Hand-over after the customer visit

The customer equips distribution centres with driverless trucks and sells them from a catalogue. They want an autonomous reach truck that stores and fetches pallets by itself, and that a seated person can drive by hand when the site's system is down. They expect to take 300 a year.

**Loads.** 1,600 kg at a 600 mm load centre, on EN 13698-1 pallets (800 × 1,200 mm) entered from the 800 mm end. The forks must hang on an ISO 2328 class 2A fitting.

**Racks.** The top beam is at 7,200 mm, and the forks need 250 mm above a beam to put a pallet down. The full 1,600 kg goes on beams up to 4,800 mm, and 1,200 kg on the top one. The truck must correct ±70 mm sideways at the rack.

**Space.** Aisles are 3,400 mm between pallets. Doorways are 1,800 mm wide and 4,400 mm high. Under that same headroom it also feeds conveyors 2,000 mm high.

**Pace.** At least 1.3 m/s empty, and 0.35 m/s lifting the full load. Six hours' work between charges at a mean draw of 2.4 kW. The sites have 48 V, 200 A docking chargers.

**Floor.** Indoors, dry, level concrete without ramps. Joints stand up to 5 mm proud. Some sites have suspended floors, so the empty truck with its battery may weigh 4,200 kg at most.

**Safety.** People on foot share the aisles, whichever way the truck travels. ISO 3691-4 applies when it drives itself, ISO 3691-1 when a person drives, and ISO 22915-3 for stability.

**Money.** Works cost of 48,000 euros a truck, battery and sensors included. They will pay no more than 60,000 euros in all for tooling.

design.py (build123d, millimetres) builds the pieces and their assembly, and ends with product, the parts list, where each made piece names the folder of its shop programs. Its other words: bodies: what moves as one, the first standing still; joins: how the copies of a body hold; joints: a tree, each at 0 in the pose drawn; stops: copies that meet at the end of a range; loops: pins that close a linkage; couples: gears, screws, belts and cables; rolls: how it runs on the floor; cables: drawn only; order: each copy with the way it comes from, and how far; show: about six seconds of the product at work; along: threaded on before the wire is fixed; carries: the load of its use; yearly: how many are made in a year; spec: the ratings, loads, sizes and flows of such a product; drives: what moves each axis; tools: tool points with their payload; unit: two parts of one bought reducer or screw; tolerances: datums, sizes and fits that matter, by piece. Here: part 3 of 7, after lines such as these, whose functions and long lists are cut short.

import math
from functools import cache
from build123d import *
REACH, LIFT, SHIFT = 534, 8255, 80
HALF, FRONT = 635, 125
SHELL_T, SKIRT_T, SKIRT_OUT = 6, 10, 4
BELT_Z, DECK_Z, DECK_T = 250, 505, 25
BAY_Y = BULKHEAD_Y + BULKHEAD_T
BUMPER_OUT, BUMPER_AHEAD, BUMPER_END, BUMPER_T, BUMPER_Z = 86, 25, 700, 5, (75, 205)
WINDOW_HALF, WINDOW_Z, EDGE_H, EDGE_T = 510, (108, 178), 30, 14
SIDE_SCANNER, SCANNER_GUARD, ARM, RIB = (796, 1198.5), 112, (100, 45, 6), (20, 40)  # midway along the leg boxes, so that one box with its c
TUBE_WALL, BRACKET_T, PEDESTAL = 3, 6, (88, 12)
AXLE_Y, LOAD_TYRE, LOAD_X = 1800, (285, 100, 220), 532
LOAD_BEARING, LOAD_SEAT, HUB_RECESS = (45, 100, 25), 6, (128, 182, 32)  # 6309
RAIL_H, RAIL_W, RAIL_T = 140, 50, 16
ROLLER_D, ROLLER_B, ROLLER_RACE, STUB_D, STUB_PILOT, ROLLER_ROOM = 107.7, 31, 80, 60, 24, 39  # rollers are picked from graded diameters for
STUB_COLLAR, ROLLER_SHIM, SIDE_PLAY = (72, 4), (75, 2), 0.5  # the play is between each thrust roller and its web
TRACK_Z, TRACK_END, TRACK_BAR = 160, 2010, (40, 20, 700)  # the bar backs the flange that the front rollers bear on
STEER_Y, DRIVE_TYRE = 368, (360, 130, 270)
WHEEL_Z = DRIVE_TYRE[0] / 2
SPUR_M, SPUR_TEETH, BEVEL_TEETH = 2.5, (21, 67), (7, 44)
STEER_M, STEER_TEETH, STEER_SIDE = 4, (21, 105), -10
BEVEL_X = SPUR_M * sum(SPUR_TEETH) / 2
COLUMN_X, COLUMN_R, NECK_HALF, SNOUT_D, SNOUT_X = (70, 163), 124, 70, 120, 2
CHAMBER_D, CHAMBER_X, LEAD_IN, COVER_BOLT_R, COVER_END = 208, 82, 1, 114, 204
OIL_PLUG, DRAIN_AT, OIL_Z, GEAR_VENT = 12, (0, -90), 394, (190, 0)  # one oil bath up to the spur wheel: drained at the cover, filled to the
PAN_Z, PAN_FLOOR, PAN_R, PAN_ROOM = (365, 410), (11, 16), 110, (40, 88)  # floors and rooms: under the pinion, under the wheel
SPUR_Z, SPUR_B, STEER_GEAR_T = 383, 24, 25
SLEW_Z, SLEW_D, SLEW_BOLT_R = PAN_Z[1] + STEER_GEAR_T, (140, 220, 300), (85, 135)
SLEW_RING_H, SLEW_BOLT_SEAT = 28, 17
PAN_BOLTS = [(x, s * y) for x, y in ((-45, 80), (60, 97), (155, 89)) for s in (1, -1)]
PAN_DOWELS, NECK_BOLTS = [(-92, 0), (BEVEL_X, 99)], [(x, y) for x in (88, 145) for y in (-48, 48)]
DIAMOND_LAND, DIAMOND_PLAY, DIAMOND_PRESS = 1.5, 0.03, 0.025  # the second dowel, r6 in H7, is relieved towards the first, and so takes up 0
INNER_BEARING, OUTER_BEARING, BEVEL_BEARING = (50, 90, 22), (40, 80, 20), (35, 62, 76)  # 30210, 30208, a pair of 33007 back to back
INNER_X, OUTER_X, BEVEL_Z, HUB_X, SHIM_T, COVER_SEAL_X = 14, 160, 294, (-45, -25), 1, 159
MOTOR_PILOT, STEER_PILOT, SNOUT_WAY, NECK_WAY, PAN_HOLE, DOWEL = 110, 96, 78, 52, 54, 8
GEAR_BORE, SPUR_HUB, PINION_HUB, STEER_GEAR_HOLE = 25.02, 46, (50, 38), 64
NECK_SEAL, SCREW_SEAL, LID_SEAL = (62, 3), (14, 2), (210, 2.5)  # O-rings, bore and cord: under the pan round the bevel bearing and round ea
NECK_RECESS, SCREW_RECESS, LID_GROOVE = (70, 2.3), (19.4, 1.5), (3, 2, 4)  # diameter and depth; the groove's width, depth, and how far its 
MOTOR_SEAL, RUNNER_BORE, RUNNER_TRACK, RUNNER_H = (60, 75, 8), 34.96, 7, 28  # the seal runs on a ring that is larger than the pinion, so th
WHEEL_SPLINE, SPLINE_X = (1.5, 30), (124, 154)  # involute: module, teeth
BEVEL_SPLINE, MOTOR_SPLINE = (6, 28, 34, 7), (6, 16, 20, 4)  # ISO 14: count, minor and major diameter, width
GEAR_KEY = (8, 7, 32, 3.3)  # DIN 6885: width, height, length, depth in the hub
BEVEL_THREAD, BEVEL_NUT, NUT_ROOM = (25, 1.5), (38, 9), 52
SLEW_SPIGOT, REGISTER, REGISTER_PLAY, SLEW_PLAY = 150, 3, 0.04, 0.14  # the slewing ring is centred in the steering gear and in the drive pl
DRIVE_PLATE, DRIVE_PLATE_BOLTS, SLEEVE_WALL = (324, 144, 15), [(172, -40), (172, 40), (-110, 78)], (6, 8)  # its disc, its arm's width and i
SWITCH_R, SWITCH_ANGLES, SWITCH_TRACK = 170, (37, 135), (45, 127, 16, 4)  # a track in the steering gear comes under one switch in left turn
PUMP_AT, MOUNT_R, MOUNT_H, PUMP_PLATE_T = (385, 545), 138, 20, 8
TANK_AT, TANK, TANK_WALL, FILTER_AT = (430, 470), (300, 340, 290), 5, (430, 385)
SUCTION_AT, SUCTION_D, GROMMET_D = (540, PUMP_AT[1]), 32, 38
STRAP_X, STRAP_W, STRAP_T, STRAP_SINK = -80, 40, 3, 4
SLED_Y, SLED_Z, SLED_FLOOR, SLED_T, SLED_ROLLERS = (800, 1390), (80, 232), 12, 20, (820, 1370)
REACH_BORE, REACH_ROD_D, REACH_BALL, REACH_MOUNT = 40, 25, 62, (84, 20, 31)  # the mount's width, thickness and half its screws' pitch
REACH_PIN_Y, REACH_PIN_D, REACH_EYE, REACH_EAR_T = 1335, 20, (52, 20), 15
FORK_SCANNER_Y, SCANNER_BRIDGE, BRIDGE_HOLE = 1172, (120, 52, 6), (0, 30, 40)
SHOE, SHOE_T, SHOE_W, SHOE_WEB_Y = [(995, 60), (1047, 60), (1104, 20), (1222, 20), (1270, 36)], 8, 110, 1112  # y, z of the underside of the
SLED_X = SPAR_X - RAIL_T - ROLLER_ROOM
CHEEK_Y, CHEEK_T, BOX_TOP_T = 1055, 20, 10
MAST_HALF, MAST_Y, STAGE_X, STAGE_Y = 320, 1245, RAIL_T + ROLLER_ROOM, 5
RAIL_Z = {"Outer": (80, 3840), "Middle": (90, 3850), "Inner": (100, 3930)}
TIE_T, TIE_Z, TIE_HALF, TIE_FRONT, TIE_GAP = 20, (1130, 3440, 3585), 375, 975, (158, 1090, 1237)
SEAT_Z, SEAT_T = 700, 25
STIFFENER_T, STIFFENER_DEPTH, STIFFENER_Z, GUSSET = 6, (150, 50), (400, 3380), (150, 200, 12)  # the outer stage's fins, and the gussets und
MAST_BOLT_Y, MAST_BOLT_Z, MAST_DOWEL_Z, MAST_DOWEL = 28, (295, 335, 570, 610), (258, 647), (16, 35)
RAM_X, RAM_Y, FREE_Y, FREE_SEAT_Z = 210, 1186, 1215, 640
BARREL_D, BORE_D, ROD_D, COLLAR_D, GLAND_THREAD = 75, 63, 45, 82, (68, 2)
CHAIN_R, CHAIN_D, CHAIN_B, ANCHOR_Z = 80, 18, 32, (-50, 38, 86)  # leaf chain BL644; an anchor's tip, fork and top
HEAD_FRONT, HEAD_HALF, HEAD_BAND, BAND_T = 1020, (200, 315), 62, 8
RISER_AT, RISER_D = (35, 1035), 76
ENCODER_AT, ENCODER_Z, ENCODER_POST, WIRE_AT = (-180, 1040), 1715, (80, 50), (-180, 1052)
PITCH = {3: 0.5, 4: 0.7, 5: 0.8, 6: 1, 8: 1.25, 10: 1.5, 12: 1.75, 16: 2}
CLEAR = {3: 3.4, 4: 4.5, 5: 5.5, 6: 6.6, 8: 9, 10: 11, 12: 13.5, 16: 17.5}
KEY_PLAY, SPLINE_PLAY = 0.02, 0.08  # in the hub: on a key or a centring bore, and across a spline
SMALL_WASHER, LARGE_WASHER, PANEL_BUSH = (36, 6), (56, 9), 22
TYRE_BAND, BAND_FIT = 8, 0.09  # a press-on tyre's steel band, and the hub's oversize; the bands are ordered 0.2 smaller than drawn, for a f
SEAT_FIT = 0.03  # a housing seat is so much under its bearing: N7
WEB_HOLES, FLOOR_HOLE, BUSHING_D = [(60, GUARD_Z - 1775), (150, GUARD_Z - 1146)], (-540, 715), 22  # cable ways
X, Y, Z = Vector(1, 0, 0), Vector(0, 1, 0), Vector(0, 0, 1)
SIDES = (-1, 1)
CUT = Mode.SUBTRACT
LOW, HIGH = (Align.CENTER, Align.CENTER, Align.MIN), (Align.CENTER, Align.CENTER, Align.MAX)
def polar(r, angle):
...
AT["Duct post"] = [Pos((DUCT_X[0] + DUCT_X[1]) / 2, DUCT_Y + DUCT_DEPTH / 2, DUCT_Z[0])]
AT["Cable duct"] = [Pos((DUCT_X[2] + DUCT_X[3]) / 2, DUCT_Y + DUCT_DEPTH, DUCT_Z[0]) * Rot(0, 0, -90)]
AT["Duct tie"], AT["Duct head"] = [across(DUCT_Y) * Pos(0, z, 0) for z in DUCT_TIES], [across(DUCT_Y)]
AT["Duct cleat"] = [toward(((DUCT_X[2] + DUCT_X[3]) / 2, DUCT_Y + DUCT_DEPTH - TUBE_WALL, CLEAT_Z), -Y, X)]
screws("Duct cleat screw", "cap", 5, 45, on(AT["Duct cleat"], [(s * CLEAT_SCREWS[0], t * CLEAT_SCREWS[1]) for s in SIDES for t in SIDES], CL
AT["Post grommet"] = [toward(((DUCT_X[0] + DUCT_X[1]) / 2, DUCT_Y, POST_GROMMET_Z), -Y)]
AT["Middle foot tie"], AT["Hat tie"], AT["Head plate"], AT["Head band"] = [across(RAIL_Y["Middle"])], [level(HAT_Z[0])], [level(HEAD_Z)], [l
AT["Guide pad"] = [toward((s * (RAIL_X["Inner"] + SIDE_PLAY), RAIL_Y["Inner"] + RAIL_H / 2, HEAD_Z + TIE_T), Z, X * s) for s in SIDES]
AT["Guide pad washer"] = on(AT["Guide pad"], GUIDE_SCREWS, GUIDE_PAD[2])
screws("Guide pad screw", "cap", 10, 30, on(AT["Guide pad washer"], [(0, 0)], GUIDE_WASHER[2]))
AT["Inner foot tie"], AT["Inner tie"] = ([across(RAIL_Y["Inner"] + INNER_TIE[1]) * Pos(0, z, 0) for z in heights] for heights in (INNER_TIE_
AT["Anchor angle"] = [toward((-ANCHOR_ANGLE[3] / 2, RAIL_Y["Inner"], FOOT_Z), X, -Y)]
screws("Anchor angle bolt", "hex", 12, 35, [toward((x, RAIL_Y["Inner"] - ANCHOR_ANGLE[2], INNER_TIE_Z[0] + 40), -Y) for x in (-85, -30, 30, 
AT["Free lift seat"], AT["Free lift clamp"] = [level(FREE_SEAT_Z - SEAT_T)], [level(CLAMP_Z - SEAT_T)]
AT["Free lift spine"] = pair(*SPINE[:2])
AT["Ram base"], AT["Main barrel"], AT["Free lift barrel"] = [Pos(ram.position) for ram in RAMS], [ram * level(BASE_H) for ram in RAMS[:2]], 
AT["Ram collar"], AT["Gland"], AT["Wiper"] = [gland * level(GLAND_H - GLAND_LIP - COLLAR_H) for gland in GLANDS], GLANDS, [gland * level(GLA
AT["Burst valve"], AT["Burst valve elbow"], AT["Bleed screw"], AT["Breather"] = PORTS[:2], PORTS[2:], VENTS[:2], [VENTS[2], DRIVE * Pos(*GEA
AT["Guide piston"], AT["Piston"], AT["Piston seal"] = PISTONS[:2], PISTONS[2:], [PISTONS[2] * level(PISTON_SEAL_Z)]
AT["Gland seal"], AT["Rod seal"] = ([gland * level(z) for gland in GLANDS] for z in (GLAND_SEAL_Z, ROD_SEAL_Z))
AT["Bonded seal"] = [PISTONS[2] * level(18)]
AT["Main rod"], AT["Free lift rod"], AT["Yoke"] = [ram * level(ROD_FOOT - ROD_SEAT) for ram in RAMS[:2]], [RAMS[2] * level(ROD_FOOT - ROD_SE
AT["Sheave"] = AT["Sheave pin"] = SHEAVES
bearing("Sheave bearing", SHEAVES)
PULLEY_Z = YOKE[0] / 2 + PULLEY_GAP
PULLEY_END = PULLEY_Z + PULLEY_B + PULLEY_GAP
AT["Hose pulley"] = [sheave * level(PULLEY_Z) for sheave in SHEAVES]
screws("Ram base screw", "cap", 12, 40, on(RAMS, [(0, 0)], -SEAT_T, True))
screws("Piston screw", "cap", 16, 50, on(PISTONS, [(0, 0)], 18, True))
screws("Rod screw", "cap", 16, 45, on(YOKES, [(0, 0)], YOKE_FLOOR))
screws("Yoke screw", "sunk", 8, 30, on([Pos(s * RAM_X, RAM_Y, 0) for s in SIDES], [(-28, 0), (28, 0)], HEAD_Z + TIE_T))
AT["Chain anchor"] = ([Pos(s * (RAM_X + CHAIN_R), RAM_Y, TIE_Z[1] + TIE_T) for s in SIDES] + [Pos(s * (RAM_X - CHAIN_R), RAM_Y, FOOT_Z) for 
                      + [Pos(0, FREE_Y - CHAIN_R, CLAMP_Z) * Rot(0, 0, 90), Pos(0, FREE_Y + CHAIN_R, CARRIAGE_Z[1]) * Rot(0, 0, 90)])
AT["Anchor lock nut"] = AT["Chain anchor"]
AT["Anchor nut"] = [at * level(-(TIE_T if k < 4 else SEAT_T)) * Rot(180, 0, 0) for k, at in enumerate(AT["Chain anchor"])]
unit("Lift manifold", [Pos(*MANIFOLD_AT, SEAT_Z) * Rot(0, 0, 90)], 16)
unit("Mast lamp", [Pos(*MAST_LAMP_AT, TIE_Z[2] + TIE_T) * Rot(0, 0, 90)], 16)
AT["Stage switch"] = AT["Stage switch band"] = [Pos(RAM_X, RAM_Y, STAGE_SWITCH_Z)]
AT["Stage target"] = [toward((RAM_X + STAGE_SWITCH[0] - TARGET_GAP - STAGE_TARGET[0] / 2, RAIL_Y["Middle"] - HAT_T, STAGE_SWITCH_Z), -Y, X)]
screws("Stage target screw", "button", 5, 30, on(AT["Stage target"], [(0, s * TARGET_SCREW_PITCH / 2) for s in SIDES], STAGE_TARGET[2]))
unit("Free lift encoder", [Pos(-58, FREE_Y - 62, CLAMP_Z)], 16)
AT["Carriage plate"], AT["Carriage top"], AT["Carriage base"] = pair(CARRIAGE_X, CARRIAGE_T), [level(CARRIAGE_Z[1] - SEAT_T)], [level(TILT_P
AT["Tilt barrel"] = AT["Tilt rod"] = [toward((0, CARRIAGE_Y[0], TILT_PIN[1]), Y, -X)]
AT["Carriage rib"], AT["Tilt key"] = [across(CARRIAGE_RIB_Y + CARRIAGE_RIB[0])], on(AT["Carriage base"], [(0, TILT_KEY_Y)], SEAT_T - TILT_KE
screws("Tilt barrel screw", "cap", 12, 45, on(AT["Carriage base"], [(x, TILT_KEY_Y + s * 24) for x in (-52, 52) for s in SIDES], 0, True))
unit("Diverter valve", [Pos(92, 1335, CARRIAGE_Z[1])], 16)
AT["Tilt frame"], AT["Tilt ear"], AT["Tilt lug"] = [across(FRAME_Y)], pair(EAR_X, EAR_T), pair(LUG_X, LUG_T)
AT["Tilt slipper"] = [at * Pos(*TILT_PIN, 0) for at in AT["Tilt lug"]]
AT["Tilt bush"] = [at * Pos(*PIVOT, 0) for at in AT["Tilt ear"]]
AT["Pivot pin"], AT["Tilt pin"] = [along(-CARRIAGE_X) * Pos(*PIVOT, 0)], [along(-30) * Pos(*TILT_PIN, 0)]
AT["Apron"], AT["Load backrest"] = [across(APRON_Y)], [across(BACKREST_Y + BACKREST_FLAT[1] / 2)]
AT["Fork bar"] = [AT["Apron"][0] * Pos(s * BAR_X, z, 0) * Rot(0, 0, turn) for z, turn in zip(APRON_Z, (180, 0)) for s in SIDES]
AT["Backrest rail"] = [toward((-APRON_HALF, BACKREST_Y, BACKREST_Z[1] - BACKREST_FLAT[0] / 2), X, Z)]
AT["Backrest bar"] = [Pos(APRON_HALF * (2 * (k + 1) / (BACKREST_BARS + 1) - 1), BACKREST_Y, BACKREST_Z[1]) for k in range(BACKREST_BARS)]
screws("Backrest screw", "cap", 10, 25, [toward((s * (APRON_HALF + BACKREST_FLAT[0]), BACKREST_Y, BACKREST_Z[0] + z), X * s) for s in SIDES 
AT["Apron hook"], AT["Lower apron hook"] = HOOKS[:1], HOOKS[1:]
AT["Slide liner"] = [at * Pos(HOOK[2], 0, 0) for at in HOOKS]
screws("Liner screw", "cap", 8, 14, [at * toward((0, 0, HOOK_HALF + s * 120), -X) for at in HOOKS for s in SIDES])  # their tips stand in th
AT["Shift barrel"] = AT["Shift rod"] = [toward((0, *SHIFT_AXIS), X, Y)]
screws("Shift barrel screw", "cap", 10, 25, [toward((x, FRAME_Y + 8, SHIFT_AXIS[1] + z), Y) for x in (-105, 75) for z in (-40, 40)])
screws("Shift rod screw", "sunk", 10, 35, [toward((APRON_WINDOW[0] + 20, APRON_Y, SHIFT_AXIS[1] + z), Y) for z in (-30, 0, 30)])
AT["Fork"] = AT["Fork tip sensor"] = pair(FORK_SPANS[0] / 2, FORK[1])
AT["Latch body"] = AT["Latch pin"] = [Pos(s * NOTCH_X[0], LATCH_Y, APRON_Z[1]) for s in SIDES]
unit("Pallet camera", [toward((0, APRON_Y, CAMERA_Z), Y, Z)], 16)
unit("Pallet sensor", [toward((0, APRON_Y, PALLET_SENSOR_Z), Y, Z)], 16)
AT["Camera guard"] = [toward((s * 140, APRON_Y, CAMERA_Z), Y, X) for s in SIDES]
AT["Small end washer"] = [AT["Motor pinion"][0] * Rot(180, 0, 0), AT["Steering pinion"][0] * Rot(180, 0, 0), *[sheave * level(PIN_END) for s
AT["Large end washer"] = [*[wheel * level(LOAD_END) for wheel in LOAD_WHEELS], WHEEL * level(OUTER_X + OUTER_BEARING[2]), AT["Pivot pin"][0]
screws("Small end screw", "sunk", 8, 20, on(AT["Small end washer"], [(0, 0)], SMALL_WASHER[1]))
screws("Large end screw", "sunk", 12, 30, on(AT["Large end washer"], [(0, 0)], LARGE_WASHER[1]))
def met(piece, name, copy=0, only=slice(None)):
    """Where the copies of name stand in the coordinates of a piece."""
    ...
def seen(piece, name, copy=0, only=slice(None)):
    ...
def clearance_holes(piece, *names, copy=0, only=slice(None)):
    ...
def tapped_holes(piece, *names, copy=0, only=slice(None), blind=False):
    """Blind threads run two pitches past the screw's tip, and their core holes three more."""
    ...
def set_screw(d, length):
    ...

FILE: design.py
@cache
def make_load_hub():
    d, b, seat = LOAD_TYRE[2] + BAND_FIT, LOAD_TYRE[1], LOAD_BEARING[1] - SEAT_FIT
    near, far = LOAD_SEAT + LOAD_BEARING[2], LOAD_END - LOAD_BEARING[2]
    with BuildPart() as p:
        revolve(lathe((196, 0), (d - 2, 0), (d, 1), (d, b - 1), (d - 2, b), (196, b), (188, b - 4), (seat + 2, b - 4), (seat, b - 5), (seat, far), (88, far), (88, near), (seat, near), (seat, 5), (seat + 2, 4), (188, 4)), Axis.Z)
        inner, outer, deep = HUB_RECESS
        recess = lathe((inner, 4), (outer, 4), (outer - 4, 4 + deep, 6), (inner + 4, 4 + deep, 6))
        revolve([recess, recess.mirror(Plane.XY.offset(b / 2))], Axis.Z, mode=CUT)
    return p.part


@cache
def make_load_spacer():
    with BuildPart() as p:
        revolve(lathe((45.5, LOAD_SEAT + LOAD_BEARING[2]), (56, LOAD_SEAT + LOAD_BEARING[2]), (56, LOAD_END - LOAD_BEARING[2]), (45.5, LOAD_END - LOAD_BEARING[2])), Axis.Z)
    return p.part


def bond_line(b, seat, z):
    """Where the tread is cast onto its steel band, over a key rib."""
    d = seat + 2 * TYRE_BAND
    return [(d, z + b), (d, z + b / 2 + 10), (d + 6, z + b / 2 + 10), (d + 6, z + b / 2 - 10), (d, z + b / 2 - 10), (d, z)]


def tyre(d, b, seat, z):
    revolve(lathe((d, z, 8), (d, z + b, 8), *bond_line(b, seat, z)), Axis.Z)


def tyre_band(b, seat, z):
    with BuildPart() as p:
        revolve(lathe((seat, z), (seat, z + b), *bond_line(b, seat, z)), Axis.Z)
    return p.part


@cache
def make_load_tyre_band():
    return tyre_band(*LOAD_TYRE[1:], 0)


@cache
def make_drive_tyre_band():
    return tyre_band(*DRIVE_TYRE[1:], -DRIVE_TYRE[1] / 2)


@cache
def make_load_tyre():
    with BuildPart() as p:
        tyre(*LOAD_TYRE, 0)
    return p.part


def inner_ring(d, outer, b, z=0):
    revolve(lathe((d, z), ((d + outer) / 2, z), ((d + outer) / 2, z + b), (d, z + b)), Axis.Z)


def outer_ring(d, outer, b, z=0):
    revolve(lathe(((d + outer) / 2 + 0.05, z), (outer, z), (outer, z + b), ((d + outer) / 2 + 0.05, z + b)), Axis.Z)


@cache
def make_load_bearing_inner_ring():
    with BuildPart() as p:
        inner_ring(*LOAD_BEARING)
    return p.part


@cache
def make_load_bearing_outer_ring():
    with BuildPart() as p:
        outer_ring(*LOAD_BEARING)
    return p.part


@cache
def make_scanner_arm():
    with BuildPart() as p:
        extrude(channel(*ARM), SIDE_SCANNER[0] - SCANNER_GUARD / 2 - HALF)
        clearance_holes("Scanner arm", "Stop box screw", only=slice(4, 6))
        peg(14, met("Scanner arm", "Stop box")[2].position, X, SHELL_T, CUT)
    return p.part


@cache
def make_scanner_guard():
    with BuildPart() as p:
        extrude(box_tube(SCANNER_GUARD, SCANNER_GUARD, TUBE_WALL), 120)
        peg(14, (-SCANNER_GUARD / 2, 0, 32), X, TUBE_WALL, CUT)
    return p.part


@cache
def make_scanner_cap():
    with BuildPart() as p:
        with BuildSketch():
            RectangleRounded(SCANNER_GUARD, SCANNER_GUARD, 6)
        extrude(amount=5)
        clearance_holes("Scanner cap", "Side scanner screw")
    return p.part


# ================================================================ bumper
@cache
def make_bumper_band():
    window = stretch(BUMPER_TRACK, station(BUMPER_TRACK, -WINDOW_HALF), station(BUMPER_TRACK, WINDOW_HALF))
    with BuildPart() as p:
        extrude(level(BUMPER_Z[0]) * band(BUMPER_TRACK, BUMPER_T), BUMPER_Z[1] - BUMPER_Z[0], dir=Z)
        extrude(level(WINDOW_Z[0]) * band(window, 3 * BUMPER_T, -BUMPER_T), WINDOW_Z[1] - WINDOW_Z[0], dir=Z, mode=CUT)
        with Locations(*AT["Bumper screw"]):
            Cylinder(11, BUMPER_OUT, align=LOW, mode=CUT)  # for the key
        for edge in AT["Safety edge"]:
            peg(8.5, (90, 0, edge.position.Z), Y, 30, CUT)
    return p.part


@cache
def make_bumper_plate():
    with BuildPart() as p:
        with BuildSketch():
            add(plan(BUMPER_OUT, BUMPER_END, BUMPER_AHEAD))
            add(plan(SKIRT_OUT + 1, BAY_Y), mode=CUT)
        extrude(amount=BUMPER_T)
        clearance_holes("Bumper plate", "Front scanner screw")
    return p.part


@cache
def make_bumper_pad():
    with BuildPart() as p:
        extrude(oblong(340, 660, *BUMPER_Z), 10)
        clearance_holes("Bumper pad", "Bumper screw")
    return p.part


@cache
def make_bumper_rib():
    with BuildPart() as p:
        block(-RIB[0] / 2, RIB[0] / 2, -RIB[1], 0, 0, BUMPER_Z[1] - BUMPER_Z[0])
    return p.part


@cache
def make_safety_edge():
    with BuildPart() as p:
        section = across(BUMPER_END) * Pos(BUMPER_TRACK[0], 0, 0) * outline([(0, -EDGE_H / 2), (0, EDGE_H / 2), (-EDGE_T, EDGE_H / 2, 12), (-EDGE_T, -EDGE_H / 2, 12)])
        sweep(section, Wire(skin(BUMPER_TRACK)))
    return p.part


def scanner(name, base, head):
    extrude(oblong(-48, 48, -48, 48, 12), base)
    revolve(lathe((0, base), (70, base), (88, base + head - 10), (92, base + head - 10), (92, base + head, 4), (0, base + head)), Axis.Z)
    tapped_holes(name, name + " screw", blind=True)


@cache
def make_front_scanner():
    with BuildPart() as p:
        scanner("Front scanner", 45, 50)
    return p.part


@cache
def make_side_scanner():
    with BuildPart() as p:
        scanner("Side scanner", 125, 54)
    return p.part


@cache
def make_fork_scanner():
    return make_front_scanner()  # it hangs under the reach carriage, and scans 53 above the floor, under the legs and the raised forks


@cache
def make_scanner_bridge():
    with BuildPart() as p:
        extrude(channel(*SCANNER_BRIDGE), FORK_SCANNER_Y + 53 - CHEEK_Y)
        clearance_holes("Scanner bridge", "Fork scanner screw")
        peg(BUSHING_D, BRIDGE_HOLE, X, SCANNER_BRIDGE[2], CUT)  # cable
    return p.part


@cache
def make_scanner_shoe():
    with BuildPart() as p:
        extrude(band(SHOE_TRACK, SHOE_T), SHOE_W, dir=Z)
        clearance_holes("Scanner shoe", "Shoe screw")
    return p.part


@cache
def make_shoe_web():
    with BuildPart() as p:  # it props the sole against the reach floor
        extrude(oblong(SHOE_T - SHOE_W / 2, SHOE_W / 2 - SHOE_T, SHOE[2][1] + SHOE_T, SLED_Z[0] - SLED_FLOOR), SHOE_T)
    return p.part


# ================================================================ drive unit but for the tyre
def key_plan(size=GEAR_KEY, play=0):
    width, _, length = size[:3]
    return oblong(-length / 2, length / 2, -width / 2, width / 2, width / 2 - 0.01, -play / 2)


def slotted_bore(count, d, reach, width, z0, z1):
    """A bore with a keyway, or with the ways of straight-sided splines."""
    boss(d, z0, z1, mode=CUT)
    with Locations(level(z0)), PolarLocations(0, count):
        Box(reach, width, z1 - z0, align=(Align.MIN, Align.CENTER, Align.MIN), mode=CUT)


def splined_bore(size, z0, z1):
    count, d, outer, width = size
    slotted_bore(count, d + KEY_PLAY, outer / 2 + 0.1, width + SPLINE_PLAY, z0, z1)


def splined_end(size, z0, z1):
    count, d, outer, width = size
    boss(d, z0, z1)
    with Locations(level(z0)), PolarLocations(0, count):
        Box(math.sqrt(outer ** 2 - width ** 2) / 2, width, z1 - z0, align=(Align.MIN, Align.CENTER, Align.MIN))


@cache
def make_gear_key():
    with BuildPart() as p:
        extrude(key_plan(), GEAR_KEY[1])
    return p.part


@cache
def make_drive_tyre():
    with BuildPart() as p:
        tyre(*DRIVE_TYRE, -DRIVE_TYRE[1] / 2)
    return p.part


@cache
def make_drive_hub():
    d, b = DRIVE_TYRE[2] + BAND_FIT, DRIVE_TYRE[1] / 2
    with BuildPart() as p:
        revolve(lathe((246, -b), (d - 2, -b), (d, 1 - b), (d, b - 1), (d - 2, b), (246, b), (238, HUB_X[1]), (62, HUB_X[1]), (60, HUB_X[1] - 1), (60, HUB_X[0]), (240, HUB_X[0])), Axis.Z)
        clearance_holes("Drive hub", "Wheel bolt")
    return p.part

SHAFT_SEATS = [(60, -5, INNER_X - SHIM_T - 2), (INNER_BEARING[0] + 0.02, INNER_X - SHIM_T, 40), (OUTER_BEARING[0] + 0.02, SPLINE_X[1], OUTER_X + OUTER_BEARING[2] - 1.5)]  # ground: the seal's track, and two seats m6


@cache
def make_wheel_shaft():
    track, near, far = ([(d, z0), (d, z1)] for d, z0, z1 in SHAFT_SEATS)
    end = far[1][1] + 1
    with BuildPart() as p:
        revolve(lathe((0, -42), (58, -42), (59.95, -41), (59.95, HUB_X[1]), (124, HUB_X[1]), (124, -5), *track, (58.5, near[0][1]), *near, (49.5, 42), (49.5, BEVEL_X), (41, BEVEL_X), (41, SPLINE_X[1]), *far, (38, end), (0, end)), Axis.Z)
        extrude(level(SPLINE_X[0]) * teeth(*WHEEL_SPLINE), SPLINE_X[1] - SPLINE_X[0], dir=Z)
        boss(12, HUB_X[1], -5, seen("Wheel shaft", "Wheel bolt"), CUT)
        tapped_holes("Wheel shaft", "Large end screw", only=slice(2, 3), blind=True)
    return p.part


BEVEL_SLOPE = BEVEL_TEETH[0] / BEVEL_TEETH[1]


@cache
def make_crown_wheel():
    with BuildPart() as p:  # it and its pinion are drawn to their pitch cones, without teeth
        end = OUTER_X - SHIM_T - BEVEL_X
        revolve(level(BEVEL_X) * lathe((0, 0), (70, 0), (70, 23), (140, 23), (140, 70 * BEVEL_SLOPE), (200, 100 * BEVEL_SLOPE), (200, 38), (70, 38), (66, 43), (56, 43), (56, end), (0, end)), Axis.Z)
        extrude(level(BEVEL_X) * teeth(WHEEL_SPLINE[0] * 1.001, WHEEL_SPLINE[1]), OUTER_X - BEVEL_X, dir=Z, mode=CUT)
        boss(WHEEL_SPLINE[0] * (WHEEL_SPLINE[1] - 2), BEVEL_X, OUTER_X, mode=CUT)
    return p.part


def plain_ring(outer, bore, t):
    with BuildPart() as p:
        boss(outer, 0, t)
        boss(bore, 0, t, mode=CUT)
    return p.part


@cache
def make_bearing_shim():
    return plain_ring(50, OUTER_BEARING[0] + 0.1, SHIM_T)  # its thickness is chosen to set the taper bearings


@cache
def make_crown_shim():
    return plain_ring(62, INNER_BEARING[0] + 0.1, SHIM_T)  # chosen to set the bevel pair's backlash


@cache
def make_pinion_shim():
    return plain_ring(45, BEVEL_BEARING[0] + 0.1, SHIM_T)  # chosen to set the pinion's mounting distance


@cache
def make_cover_seal():
    with BuildPart() as p:
        Torus(CHAMBER_D / 2 - 1.5, 1.5)
    return p.part


@cache
def make_bevel_shaft():
    d, collar, seat, end = BEVEL_BEARING[0], BEVEL_Z - SHIM_T, BEVEL_Z + BEVEL_BEARING[2], SPUR_Z + SPUR_B - BEVEL_NUT[1] - 2
    with BuildPart() as p:  # the journal bends at 70 MPa under the rated torque, and 160 at the peak
        revolve(lathe((0, WHEEL_Z + 70), (140 * BEVEL_SLOPE - 0.3, WHEEL_Z + 70), (200 * BEVEL_SLOPE - 0.3, WHEEL_Z + 100), (44, collar - 6), (44, collar), (d, collar), (d, seat), (0, seat)), Axis.Z)
        splined_end(BEVEL_SPLINE, seat, end)
        boss(BEVEL_THREAD[0], end, SPUR_Z + SPUR_B + 1)
    return p.part


@cache
def make_bevel_nut():
    d, h = BEVEL_NUT
    with BuildPart() as p:
        boss(d, 0, h)
        boss(BEVEL_THREAD[0], 0, h, mode=CUT)
        with PolarLocations(d / 2, 4):
            Box(4, 5, h, align=LOW, mode=CUT)
    return p.part


TOOLING_HOLES = [(s * COVER_BOLT_R, 0) for s in SIDES]  # they hold the column on the mill, and lie outside the cover's seal


def column_outline(grow=0, top=0):
    """The gear column seen along the axle: a drum with a neck."""
    r, half = COLUMN_R + grow, NECK_HALF + grow
    y, neck = math.sqrt(r * r - half * half), PAN_Z[0] - WHEEL_Z + top
    corners = [(half, y), (half, neck), (-half, neck), (-half, y)]
    return Face(Wire([*(Edge.make_line(a, b) for a, b in zip(corners, corners[1:])), Edge.make_three_point_arc((-half, y), (0, -r), (half, y))]))


CAST_SLOPE = math.tan(math.radians(1.5))


@cache
def make_gear_column():
    grow, shoulder, seat = (COLUMN_X[1] - COLUMN_X[0]) * CAST_SLOPE, INNER_X + INNER_BEARING[2], INNER_BEARING[1] - SEAT_FIT
    with BuildPart() as p:
        extrude(level(COLUMN_X[0]) * column_outline(grow, 10), COLUMN_X[1] - COLUMN_X[0], dir=Z, taper=1.5)
        block(-COLUMN_R, COLUMN_R, PAN_Z[0] - WHEEL_Z, PAN_Z[0], 0, 200, CUT)
        revolve(lathe((0, SNOUT_X), (SNOUT_D, SNOUT_X), (SNOUT_D + 2 * (COLUMN_X[0] - SNOUT_X) * CAST_SLOPE, COLUMN_X[0]), (0, COLUMN_X[0])), Axis.Z)
        revolve(lathe((0, CHAMBER_X), (CHAMBER_D, CHAMBER_X), (CHAMBER_D, COLUMN_X[1] - LEAD_IN), (CHAMBER_D + 2 * LEAD_IN, COLUMN_X[1]), (0, COLUMN_X[1])), Axis.Z, mode=CUT)
        revolve(lathe((0, SNOUT_X), (seat + 2 * LEAD_IN, SNOUT_X), (seat, SNOUT_X + LEAD_IN), (seat, shoulder), (0, shoulder)), Axis.Z, mode=CUT)
        boss(SNOUT_WAY, shoulder, CHAMBER_X, mode=CUT)
        peg(BEVEL_BEARING[1] - SEAT_FIT, (0, BEVEL_Z - WHEEL_Z, BEVEL_X), Y, 80, CUT)
        peg(NECK_WAY, (0, 90, BEVEL_X), Y, 80, CUT)
        boss(CLEAR[8], COLUMN_X[0], COLUMN_X[1], TOOLING_HOLES, CUT)
        tapped_holes("Gear column", "Gear cover screw", "Neck screw", blind=True)
    return p.part


@cache
def make_oil_plug():
    return set_screw(OIL_PLUG, OIL_PLUG)


def groove(d, root, z, width):
    return [(d, z), (root, z), (root, z + width), (d, z + width)]


@cache
def make_gear_cover():
    face, seat, spigot = COLUMN_X[1], OUTER_BEARING[1] - SEAT_FIT, CHAMBER_D - 0.06
    with BuildPart() as p:
        revolve(lathe((70, face - 9), (CHAMBER_D - 2, face - 9), (spigot, face - 8), *groove(spigot, CHAMBER_D - 4.8, COVER_SEAL_X - 2, 4), (spigot, face), (2 * COLUMN_R, face), (2 * COLUMN_R, face + 12), (112, face + 12), (104, COVER_END),
                      (seat + 2, COVER_END), (seat, COVER_END - 1), (seat, OUTER_X), (70, OUTER_X)), Axis.Z)
        clearance_holes("Gear cover", "Gear cover screw")
        boss(OIL_PLUG, face - 9, face + 12, [DRAIN_AT], CUT)
    return p.part


def lid_seal_line(out=0):
    """The face inside the lid's O-ring, which runs round both rooms of the pan."""
    small, large = (r + LID_GROOVE[2] + out for r in PAN_ROOM)
    angle = math.degrees(math.acos((small - large) / BEVEL_X))
    near, far = ([Vector(x, 0) + Vector(*polar(r, s * angle)) for s in SIDES] for x, r in ((0, small), (BEVEL_X, large)))
    return Face(Wire([Edge.make_line(near[0], far[0]), Edge.make_three_point_arc(far[0], (BEVEL_X + large, 0), far[1]),
                      Edge.make_line(far[1], near[1]), Edge.make_three_point_arc(near[1], (-small, 0), near[0])]))


@cache
def make_lid_seal():
    path = lid_seal_line().outer_wire()
    with BuildPart() as p:
        with BuildSketch(Plane(origin=path @ 0, z_dir=path % 0)):
            Circle(LID_SEAL[1] / 2)
        sweep(path=path)
    return p.part


def o_ring(bore, cord):
    with BuildPart() as p:
        Torus((bore + cord) / 2, cord / 2)
    return p.part


@cache
def make_neck_seal():
    return o_ring(*NECK_SEAL)


@cache
def make_screw_seal():
    return o_ring(*SCREW_SEAL)


@cache
def make_motor_seal():
    with BuildPart() as p:
        lip_seal(*MOTOR_SEAL[:2])
    return p.part


@cache
def make_seal_runner():
    d, bore = MOTOR_SEAL[0], RUNNER_BORE
    with BuildPart() as p:  # it is shrunk on at 170 C, which spares the motor's bearings; its foot clears the spur wheel, and its cone opens the seal's lip
        revolve(lathe((bore, 0), (44, 0), (44, 2, 0.8), (d - 4, 2), (d, RUNNER_TRACK), (d, RUNNER_H), (bore + 2 * LEAD_IN, RUNNER_H), (bore, RUNNER_H - LEAD_IN)), Axis.Z)
    return p.part


@cache
def make_gear_pan():
    with BuildPart() as p:
        with BuildSketch():
            with Locations((BEVEL_X / 2, 0)):
                SlotCenterToCenter(BEVEL_X, 2 * PAN_R)
        extrude(amount=PAN_Z[1] - PAN_Z[0])
        for x, r, floor in zip((0, BEVEL_X), PAN_ROOM, PAN_FLOOR):
            boss(2 * r, floor, PAN_Z[1], [(x, 0)], CUT)
        boss(PAN_HOLE, 0, PAN_FLOOR[1], [(BEVEL_X, 0)], CUT)
        boss(BEVEL_BEARING[1], 0, BEVEL_Z + BEVEL_BEARING[2] - PAN_Z[0], [(BEVEL_X, 0)], CUT)
        boss(NECK_RECESS[0], 0, NECK_RECESS[1], [(BEVEL_X, 0)], CUT)
        boss(SCREW_RECESS[0], 0, SCREW_RECESS[1], NECK_BOLTS, CUT)
        extrude(level(PAN_Z[1] - PAN_Z[0]) * (lid_seal_line(LID_GROOVE[0] / 2) - lid_seal_line(-LID_GROOVE[0] / 2)), LID_GROOVE[1], dir=-Z, mode=CUT)
        boss(DOWEL, 0, PAN_Z[1], PAN_DOWELS, CUT)
        peg(OIL_PLUG, (BEVEL_X, -PAN_R, OIL_Z - PAN_Z[0]), Y, 30, CUT)
        clearance_holes("Gear pan", "Neck screw")
        tapped_holes("Gear pan", "Pan screw", blind=True)
        boss(10 - PITCH[10], 0, PAN_Z[1], PAN_BOLTS, CUT)
    return p.part


@cache
def make_spur_wheel():
    hub = BEVEL_Z + BEVEL_BEARING[2] + 1 - SPUR_Z
    with BuildPart() as p:
        extrude(teeth(SPUR_M, SPUR_TEETH[1]), SPUR_B, dir=Z)
        boss(SPUR_HUB, hub, 0)
        splined_bore(BEVEL_SPLINE, hub, SPUR_B)
        boss(NUT_ROOM, SPUR_B - BEVEL_NUT[1], SPUR_B, mode=CUT)
    return p.part


@cache
def make_motor_pinion():
    with BuildPart() as p:
        extrude(teeth(SPUR_M, SPUR_TEETH[0]), SPUR_B, dir=Z)
        splined_bore(MOTOR_SPLINE, 0, SPUR_B)
    return p.part


@cache
def make_steering_pinion():
    with BuildPart() as p:
        extrude(teeth(STEER_M, STEER_TEETH[0]), STEER_GEAR_T, dir=Z)
        boss(PINION_HUB[0], STEER_GEAR_T, PINION_HUB[1])
        slotted_bore(1, GEAR_BORE, GEAR_BORE / 2 + GEAR_KEY[3], GEAR_KEY[0] + KEY_PLAY, 0, PINION_HUB[1])
    return p.part


@cache
def make_steering_gear():
    (start, end, width, depth), (_, seat, b), floor = SWITCH_TRACK, MOTOR_SEAL, STEER_GEAR_T - REGISTER
    with BuildPart() as p:
        extrude(teeth(STEER_M, STEER_TEETH[1]), STEER_GEAR_T, dir=Z)
        boss(STEER_GEAR_HOLE, 0, STEER_GEAR_T, mode=CUT)
        boss(DOWEL, 0, STEER_GEAR_T, PAN_DOWELS, CUT)
        boss(SLEW_SPIGOT, floor, STEER_GEAR_T, mode=CUT)
        revolve(lathe((0, floor - LEAD_IN - b), (seat, floor - LEAD_IN - b), (seat, floor - LEAD_IN), (seat + 2 * LEAD_IN, floor), (0, floor)), Axis.Z, mode=CUT)
        with BuildSketch(level(STEER_GEAR_T)):
            SlotArc(Edge.make_circle(SWITCH_R, start_angle=start, end_angle=end), width)
        extrude(amount=-depth, mode=CUT)
        boss(5, STEER_GEAR_T - 8, STEER_GEAR_T, [GEAR_VENT], CUT)
        boss(5 - PITCH[5], 0, STEER_GEAR_T, [GEAR_VENT], CUT)
        clearance_holes("Steering gear", "Pan screw")
        tapped_holes("Steering gear", "Inner slewing screw")
    return p.part


@cache
def make_steering_switch():
    with BuildPart() as p:
        boss(12, SLEW_Z + 2 - DECK_Z, 16)
        hexagon(17, 0, 4)  # its lock nut
    return p.part


@cache
def make_pan_dowel():
    with BuildPart() as p:
        boss(DOWEL, 0, 24)
    return p.part


def make_diamond_pin():
    r, land = DOWEL / 2, DIAMOND_LAND / 2
    with BuildPart() as p:
        boss(DOWEL + DIAMOND_PRESS, 0, 12)
        with BuildSketch(level(12)):
            Circle(r - DIAMOND_PLAY / 2)
            Polygon((r - 1, 0), (land, r), (-land, r), (1 - r, 0), (-land, -r), (land, -r), mode=Mode.INTERSECT)
        extrude(amount=12)
    return p.part


@cache
def make_slewing_inner_ring():
    spigot, foot = SLEW_SPIGOT - REGISTER_PLAY, 0.5 - REGISTER
    with BuildPart() as p:
        revolve(lathe((SLEW_D[0], foot), (spigot - 1, foot), (spigot, foot + 0.5), (spigot, 0), (SLEW_D[1], 0), (SLEW_D[1], SLEW_RING_H), (SLEW_D[0], SLEW_RING_H)), Axis.Z)
        clearance_holes("Slewing inner ring", "Inner slewing screw")
        boss(18, SLEW_BOLT_SEAT, SLEW_RING_H, seen("Slewing inner ring", "Inner slewing screw"), CUT)
    return p.part


@cache
def make_slewing_outer_ring():
    top, d = DECK_Z - DECK_T - DRIVE_PLATE[2] + REGISTER - SLEW_Z, SLEW_D[2] - SLEW_PLAY
    with BuildPart() as p:
        revolve(lathe((SLEW_D[1] + 0.05, top - SLEW_RING_H), (d, top - SLEW_RING_H), (d, top - 0.5), (d - 1, top), (SLEW_D[1] + 0.05, top)), Axis.Z)
        tapped_holes("Slewing outer ring", "Outer slewing screw", blind=True)
    return p.part


@cache
def make_snout_bearing_inner_ring():
    with BuildPart() as p:
        inner_ring(*INNER_BEARING)
    return p.part


@cache
def make_snout_bearing_outer_ring():
    with BuildPart() as p:
        outer_ring(*INNER_BEARING)
    return p.part


@cache
def make_cover_bearing_inner_ring():
    with BuildPart() as p:
        inner_ring(*OUTER_BEARING)
    return p.part


@cache
def make_cover_bearing_outer_ring():
    with BuildPart() as p:
        outer_ring(*OUTER_BEARING)
    return p.part


@cache
def make_bevel_bearing_inner_ring():
    with BuildPart() as p:
        inner_ring(*BEVEL_BEARING[:2], BEVEL_BEARING[2] + 1)
    return p.part


@cache
def make_bevel_bearing_outer_ring():
    with BuildPart() as p:
        outer_ring(*BEVEL_BEARING)
    return p.part


def lip_seal(d, outer):
    revolve(lathe((d, 0), (outer, 0), (outer, 8), (outer - 4, 8), (outer - 4, 3), (d + 4, 3), (d + 4, 8), (d, 8)), Axis.Z)


@cache
def make_wheel_seal():
    with BuildPart() as p:
        lip_seal(60, INNER_BEARING[1])
    return p.part


@cache
def make_cover_plug():
    with BuildPart() as p:
        boss(OUTER_BEARING[1], 0, 8)
        boss(OUTER_BEARING[1] - 6, 0, 6, mode=CUT)
    return p.part


def motor_flange(d, t, pilot, ears, hole):
    boss(d, 0, t)
    revolve(lathe((0, -8), (pilot - 2, -8), (pilot - REGISTER_PLAY, -7), (pilot - REGISTER_PLAY, 0), (0, 0)), Axis.Z)
    for x, y in ears:
        extrude(Rot(0, 0, math.degrees(math.atan2(y, x))) * oblong(0, math.hypot(x, y) + 12, -13, 13, 12), t)
    boss(CLEAR[hole], 0, t, ears, CUT)


def end_shield(d, z0, z1, slots):
    revolve(lathe((0, z0), (d, z0), (d, z1, 6), (0, z1)), Axis.Z)
    with Locations((0, 0, (z0 + z1) / 2)), PolarLocations(d / 2, slots):
        Box(16, 12, z1 - z0 - 22, mode=CUT)


@cache
def make_traction_stator():
    with BuildPart() as p:
        motor_flange(200, 12, MOTOR_PILOT, seen("Traction stator", "Traction motor screw"), 10)
        boss(190, 12, 165)
        boss(6, 12, 165, ring(97, 4, 20))  # tie rods
        block(-40, 40, 85, 112, 90, 150)  # terminal board
        boss(121, 20, 165, mode=CUT)
        boss(35.05, -8, 20, mode=CUT)
    return p.part


@cache
def make_traction_end_shield():
    with BuildPart() as p:
        end_shield(204, 165, 220, 24)
        boss(25.05, 165, 220, mode=CUT)
        tapped_holes("Traction end shield", "Brake screw", blind=True)
    return p.part


@cache
def make_traction_rotor():
    seat = SPUR_Z + SPUR_B - DECK_Z
    with BuildPart() as p:
        revolve(lathe((0, seat), (35, seat), (35, 20.1), (45, 20.1), (45, 24), (120, 24), (120, 160), (35, 160), (35, 164.9), (25, 164.9), (25, 255), (0, 255)), Axis.Z)
        splined_end(MOTOR_SPLINE, seat - SPUR_B + 0.5, seat)
        tapped_holes("Traction rotor", "Small end screw", only=slice(1), blind=True)
    return p.part


@cache
def make_brake():
    with BuildPart() as p:
        revolve(lathe((25.5, 0), (132, 0), (132, 8), (124, 8), (124, 14), (132, 14), (132, 46, 2), (44, 46), (44, 14), (25.5, 14)), Axis.Z)
        clearance_holes("Brake", "Brake screw")
    return p.part


@cache
def make_steering_motor():
    with BuildPart() as p:
        motor_flange(116, 10, STEER_PILOT, seen("Steering motor", "Steering motor screw"), 8)
        boss(108, 10, 85)  # planetary head
        end_shield(124, 85, 125, 12)
        boss(118, 125, 200)
        end_shield(124, 200, 240, 12)
        boss(60, 240, 262)  # absolute encoder
        boss(32.05, -8, 60, mode=CUT)
    return p.part


@cache
def make_steering_shaft():
    end = PAN_Z[1] + 2 - DECK_Z
    with BuildPart() as p:
        revolve(lathe((0, end + 0.5), (25, end + 0.5), (25, end + 38), (32, end + 38), (32, 59), (0, 59)), Axis.Z)
        extrude(met("Steering shaft", "Gear key")[0] * key_plan(), GEAR_KEY[1], mode=CUT)
        tapped_holes("Steering shaft", "Small end screw", only=slice(1, 2), blind=True)
    return p.part


def end_washer(d, t, screw):
    revolve(lathe((CLEAR[screw], 0), (d, 0), (d, t - 1), (d - 2, t), (2.24 * screw, t), (CLEAR[screw], t - (2.24 * screw - CLEAR[screw]) / 2)), Axis.Z)


@cache
def make_small_end_washer():
    with BuildPart() as p:
        end_washer(*SMALL_WASHER, 8)
    return p.part


@cache
def make_large_end_washer():
    with BuildPart() as p:
        end_washer(*LARGE_WASHER, 12)
    return p.part


# ================================================================ hydraulic supply
@cache
def make_pump_plate():
    with BuildPart() as p:
        with BuildSketch():
            Circle(112)
            for x, y in MOUNTS:
                add(Rot(0, 0, math.degrees(math.atan2(y, x))) * oblong(0, MOUNT_R + 19, -20, 20, 18))
            pierce(140, (0, 0))
        extrude(amount=PUMP_PLATE_T)
        clearance_holes("Pump plate", "Mount screw", "Pump motor screw")
    return p.part


@cache
def make_rubber_mount():
    with BuildPart() as p:
        revolve(lathe((0, -16), (8, -16), (8, 0), (38, 0), (38, MOUNT_H), (8, MOUNT_H), (8, MOUNT_H - 9), (0, MOUNT_H - 9)), Axis.Z)
    return p.part


@cache
def make_pump_motor():
    with BuildPart() as p:
        end_shield(224, 0, 45, 24)
        boss(214, 45, 190)
        block(-128, -95, -40, 40, 110, 170)  # terminal board
        boss(50, 0, 40, mode=CUT)
        tapped_holes("Pump motor", "Pump motor screw", "Pump screw", blind=True)
    return p.part


@cache
def make_pump_end_shield():
    with BuildPart() as p:
        end_shield(228, 190, 238, 24)
    return p.part


@cache
def make_pump():
    with BuildPart() as p:
        extrude(level(-14) * oblong(-35, 35, -65, 65, 34), 14)
        boss(49.95, 0, 8)
        boss(18, 8, 36)
        extrude(level(-120) * oblong(-45, 45, -42, 42, 15), 106)
        peg(40, (-62, 0, -85), X, 114)  # ports
        clearance_holes("Pump", "Pump screw")
    return p.part


def tank_body(inset=0):
    w, d, h = TANK
    with BuildPart() as p:
        extrude(level(inset) * oblong(-w / 2, w / 2, -d / 2, d / 2, 40, inset), h - 2 * inset)
        fillet(p.edges().filter_by(Axis.Z, reverse=True), 20 - inset)
        half = STRAP_W / 2 + 0.6
        extrude(across(d) * Pos(STRAP_X, h, 0) * outline(both([(half, -STRAP_SINK, 1), (half + 6, 0.2, 12), (half + 18, 0.2), (half + 18, 20)]), -inset), 2 * d, dir=-Y, mode=CUT)
    return p.part


@cache
def make_tank():
    with BuildPart() as p:
        add(tank_body())
        add(tank_body(TANK_WALL), mode=CUT)
        boss(48, TANK[2] - 10, TANK[2], seen("Tank", "Return filter"), CUT)
        boss(GROMMET_D, TANK[2] - 10, TANK[2], seen("Tank", "Tank grommet"), CUT)
    return p.part


def barb(d, wall, proud=0.5):
    """A stem that snaps through a wall under z = 0."""
    return [(d - 0.6, -wall - 3), (d + 2 * proud, -wall), (d, -wall), (d, 0)]


@cache
def make_tank_grommet():
    with BuildPart() as p:
        revolve(lathe((SUCTION_D, -TANK_WALL - 3), *barb(GROMMET_D, TANK_WALL, 1.5), (GROMMET_D + 6, 0), (GROMMET_D + 6, 2), (SUCTION_D, 2)), Axis.Z)
    return p.part


@cache
def make_return_filter():
    with BuildPart() as p:
        revolve(lathe((0, -150), (47.4, -150), *barb(48, TANK_WALL + 0.3, 0.7), (88, 0), (88, 62, 6), (44, 62), (44, 155), (56, 155), (56, 175, 5), (0, 175)), Axis.Z)  # the filler stands above the deck
    return p.part


@cache
def make_tank_strap():
    with BuildPart() as p:
        extrude(band(STRAP_TRACK, STRAP_T), STRAP_W, dir=Z)
        clearance_holes("Tank strap", "Strap screw")
    return p.part


# ================================================================ reach carriage
@cache
def make_reach_floor():
    with BuildPart() as p:
        with BuildSketch():
            add(oblong(-SLED_X, SLED_X, *SLED_Y))
            add(oblong(-300, 300, SLED_Y[0] + 50, SHOE[0][0], 40), mode=CUT)
            add(oblong(-150, 150, SHOE_WEB_Y + SHOE_T, SLED_Y[1] - 110, 40), mode=CUT)
        extrude(amount=SLED_FLOOR)
        tapped_holes("Reach floor", "Shoe screw")
    return p.part


@cache
def make_reach_side_plate():
    with BuildPart() as p:
        with BuildSketch():
            add(oblong(SLED_ROLLERS[0] - 42, SLED_ROLLERS[1] + 42, *SLED_Z))
            pierce(STUB_PILOT + 0.3, *[(y, z) for _, y, z in ROLLERS["reach"]])
        extrude(amount=SLED_T)
    return p.part


@cache
def make_reach_cross_plate():
    with BuildPart() as p:
        with BuildSketch():
            add(outline(both([(SLED_X - SLED_T, SLED_Z[0]), (SLED_X - SLED_T, SLED_Z[1]), (MAST_HALF + CHEEK_T, SLED_Z[1]), (MAST_HALF, 130, 20)])))
            pierce(66, (REACH_X, TRACK_Z), (-REACH_X, TRACK_Z))
        extrude(amount=SLED_T)
    return p.part


BOX_HALF = (SLED_X - SLED_T - MAST_HALF - CHEEK_T) / 2


@cache
def make_reach_box_top():
    with BuildPart() as p:
        extrude(oblong(-BOX_HALF, BOX_HALF, CHEEK_Y, SLED_Y[1] - SLED_T), BOX_TOP_T)
        boss(36, 0, BOX_TOP_T, [(0, REACH_PIN_Y)], CUT)  # the pin goes in here
    return p.part


@cache
def make_reach_lug():
    with BuildPart() as p:
        extrude(oblong(-BOX_HALF, BOX_HALF, *SLED_Z), SLED_T)
    return p.part


def reach_ear(hole):
    with BuildPart() as p:
        extrude(outline([(-28, -28, 22), (28, -28, 22), (28, SLED_Y[1] - SLED_T - REACH_PIN_Y), (-28, SLED_Y[1] - SLED_T - REACH_PIN_Y)]), REACH_EAR_T)
        boss(hole, 0, REACH_EAR_T, mode=CUT)
    return p.part


@cache
def make_upper_reach_ear():
    return reach_ear(REACH_PIN_D)


@cache
def make_lower_reach_ear():
    return reach_ear(16)


@cache
def make_reach_pin():
    with BuildPart() as p:
        revolve(lathe((0, -22), (16, -22), (16, 0), (REACH_PIN_D - 0.03, 0), (REACH_PIN_D - 0.03, 40), (30, 40), (30, 54), (0, 54)), Axis.Z)
        with BuildSketch(level(54)):
            RegularPolygon(5, 6, major_radius=False)
        extrude(amount=-8, mode=CUT)
    return p.part


def dowel_holes(piece):
    with Locations(*met(piece, "Mast dowel", only=slice(4))):
        Cylinder(MAST_DOWEL[0] / 2, CHEEK_T + RAIL_T, align=HIGH, mode=CUT)


@cache
def make_mast_dowel():
    (d, length), ridges = MAST_DOWEL, 0.05  # its three ridges are drawn as an even oversize
    with BuildPart() as p:  # the dowels take the mast's moment in shear, and the bolts only clamp
        revolve(lathe((0, -length), (d - 1, -length), (d + ridges, 2 - length), (d + ridges, 0), (0, 0)), Axis.Z)
    return p.part


@cache
def make_mast_cheek():
    with BuildPart() as p:
        with BuildSketch():
            add(outline([(CHEEK_Y, SLED_Z[0]), (SLED_Y[1], SLED_Z[0]), (SLED_Y[1], SEAT_Z - SEAT_T), (CHEEK_Y + 70, SEAT_Z - SEAT_T), (CHEEK_Y, SLED_Z[1] + 100)]))
            add(oblong(CHEEK_Y + 85, MAST_Y - 25, 290, 570, 35), mode=CUT)
        extrude(amount=CHEEK_T)
        clearance_holes("Mast cheek", "Mast bolt")
        dowel_holes("Mast cheek")
    return p.part


REACH_BARREL, REACH_PISTON = (-110, 530), (-98, -58)


@cache
def make_reach_barrel():
    with BuildPart() as p:  # one each side, so that the carriage isn't skewed; its ball collar and the rod's spherical eye keep bending off the rod
        boss(REACH_BORE + 10, *REACH_BARREL)
        with Locations(level(REACH_MOUNT[1] / 2)):
            Sphere(REACH_BALL / 2)
        revolve(lathe((REACH_BORE + 10, -20), (REACH_BALL + 2, -20), (REACH_BALL + 2, 1), (REACH_BORE + 10, 1)), Axis.Z, mode=CUT)
        peg(8, (0, 0, REACH_MOUNT[1] / 2), Y, REACH_BALL / 2 + 4)  # a peg in the mount's slot keeps the ports to the side
        boss(REACH_BORE, REACH_PISTON[0], REACH_PISTON[1] + REACH, mode=CUT)
        boss(REACH_ROD_D + 0.05, 0, REACH_BARREL[1], mode=CUT)
    return p.part


@cache
def make_reach_mount():
    w, t, _ = REACH_MOUNT
    with BuildPart() as p:
        extrude(oblong(-w / 2, w / 2, -w / 2, w / 2, 10), t)
        with Locations(level(t / 2)):
            Sphere(REACH_BALL / 2 + 0.03, mode=CUT)
        block(-4.02, 4.02, 0, REACH_BALL / 2 + 4.5, 0, t, CUT)
        clearance_holes("Reach mount", "Reach barrel screw", only=slice(4))
    return p.part


@cache
def make_reach_rod():
    eye, (d, b) = REACH_PIN_Y - BAY_Y, REACH_EYE
    with BuildPart() as p:
        boss(REACH_BORE - 0.05, *REACH_PISTON)
        boss(REACH_ROD_D, REACH_PISTON[1], eye - 32)
        boss(b - 2, eye - 32, eye)
        peg(d, (0, -b / 2, eye), Y, b)
        peg(REACH_PIN_D, (0, -b / 2, eye), Y, b, CUT)
    return p.part


@cache
def make_roller_stub():
    seat, (collar, h) = STUB_D + 0.04, STUB_COLLAR
    with BuildPart() as p:
        revolve(lathe((0, -10), (STUB_PILOT - 2, -10), (STUB_PILOT, -9), (STUB_PILOT, 0), (collar, 0), (collar, h), (seat, h), (seat, 30), (seat - 2, 31), (0, 31)), Axis.Z)
    return p.part


@cache
def make_roller():
    with BuildPart() as p:
        revolve(lathe((ROLLER_RACE + 0.05, 0), (ROLLER_D, 0, 2), (ROLLER_D, ROLLER_B, 2), (ROLLER_RACE + 0.05, ROLLER_B)), Axis.Z)
    return p.part


@cache
def make_roller_inner_ring():
    crown, cap = ROLLER_ROOM - STUB_COLLAR[1] - ROLLER_SHIM[1] - SIDE_PLAY, ROLLER_B - 3
    with BuildPart() as p:  # the channel's web keeps it on its stub; the side thrust roller is drawn as one with its cap
        peg(24, (-9, 0, crown - 12), X, 18)
        block(-20, 20, -20, 20, 0, ROLLER_B, CUT)
        revolve(lathe((STUB_D, 0), (ROLLER_RACE, 0), (ROLLER_RACE, ROLLER_B), (0, ROLLER_B), (0, cap), (STUB_D, cap)), Axis.Z)
    return p.part


@cache
def make_roller_shim():
    return plain_ring(ROLLER_SHIM[0], STUB_D + 0.2, ROLLER_SHIM[1])


# ================================================================ mast
def rail(stage):
    extrude(channel(RAIL_H, RAIL_W, RAIL_T), RAIL_Z[stage][1] - RAIL_Z[stage][0])


def roller_rail(name, stage, only):
    with BuildPart() as p:
        rail(stage)
        with Locations(*met(name, "Roller stub", only=only)):
            Cylinder((STUB_PILOT + 0.3) / 2, RAIL_T, align=HIGH, mode=CUT)
    return p.part


@cache
def make_outer_rail():
    with BuildPart() as p:
        rail("Outer")
        tapped_holes("Outer rail", "Mast bolt")
        dowel_holes("Outer rail")
    return p.part


@cache
def make_left_middle_rail():
    return roller_rail("Left middle rail", "Middle", slice(4, 6))


@cache
def make_right_middle_rail():
    return roller_rail("Right middle rail", "Middle", slice(6, 8))


@cache
def make_left_inner_rail():
    return roller_rail("Left inner rail", "Inner", slice(8, 10))


@cache
def make_right_inner_rail():
    return roller_rail("Right inner rail", "Inner", slice(10, 12))


TIE_ARMS = [(TIE_HALF, MAST_Y + RAIL_H, 15), (MAST_HALF, MAST_Y + RAIL_H), (MAST_HALF, MAST_Y), (MAST_HALF - RAIL_W + 4, MAST_Y), (MAST_HALF - RAIL_W + 4, TIE_GAP[2]), (TIE_GAP[0], TIE_GAP[2]), (TIE_GAP[0], TIE_GAP[1], 8)]


def tie(slot_end):
    """Its two slots pass the hoses and cables, and the chains too if they run on so far."""
    add(outline(both([(TIE_HALF - 100, TIE_FRONT, 30), (TIE_HALF, TIE_FRONT + 100, 30), *TIE_ARMS])))
    pierce(COLLAR_D + 0.6, *[(s * RAM_X, RAM_Y) for s in SIDES])
    pierce(RISER_D + 0.4, RISER_AT)
    pierce(20, WIRE_AT)
    for x in (-RAM_X - CHAIN_R, RAM_X + CHAIN_R):
        add(oblong(x - 15, x + 15, RAM_Y - PULLEY_END - 3, slot_end, 6), mode=CUT)


@cache
def make_outer_tie():
    with BuildPart() as p:
        with BuildSketch():
            tie(RAM_Y - PULLEY_Z + 2)
            pierce(CLEAR[16], *[(s * (RAM_X + CHAIN_R), RAM_Y) for s in SIDES])
        extrude(amount=TIE_T)
    return p.part


@cache
def make_top_tie():
    with BuildPart() as p:
        with BuildSketch():
            tie(RAM_Y + CHAIN_B / 2 + 5)
        extrude(amount=TIE_T)
        tapped_holes("Top tie", "Mast lamp screw")
    return p.part


@cache
def make_ram_seat():
    with BuildPart() as p:
        extrude(outline(both([(TIE_HALF - 100, CHEEK_Y + 1), (TIE_HALF, CHEEK_Y + 70, 30), *TIE_ARMS])), SEAT_T)
        clearance_holes("Ram seat", "Ram base screw", only=slice(2))
        tapped_holes("Ram seat", "Lift manifold screw")
    return p.part


def stiffener(*edge):
    """A fin behind an outer rail, from the (depth, z) corners of its free edge, downward."""
    with BuildPart() as p:
        extrude(outline([(MAST_Y, edge[-1][1]), (MAST_Y, edge[0][1]), *[(MAST_Y - depth, z) for depth, z in edge]]), STIFFENER_T)
    return p.part


@cache
def make_foot_stiffener():
    return stiffener((STIFFENER_DEPTH[0], SEAT_Z - SEAT_T), (STIFFENER_DEPTH[1], STIFFENER_Z[0]))


@cache
def make_lower_stiffener():
    return stiffener((STIFFENER_DEPTH[0], TIE_Z[0]), (STIFFENER_DEPTH[0], SEAT_Z))


@cache
def make_upper_stiffener():
    return stiffener((STIFFENER_DEPTH[1], STIFFENER_Z[1]), (STIFFENER_DEPTH[0], sum(STIFFENER_Z) / 2), (STIFFENER_DEPTH[0], TIE_Z[0] + TIE_T))


@cache
def make_seat_gusset():
    w, h, t = GUSSET
    with BuildPart() as p:
        extrude(outline([(0, 0), (0, -h), (20, -h), (w, -20), (w, 0)]), t)
    return p.part


@cache
def make_tie_corner():
    with BuildPart() as p:
        extrude(band(CORNER_TRACK, BAND_T), TIE_Z[2] - TIE_Z[1] - TIE_T, dir=Z)
    return p.part
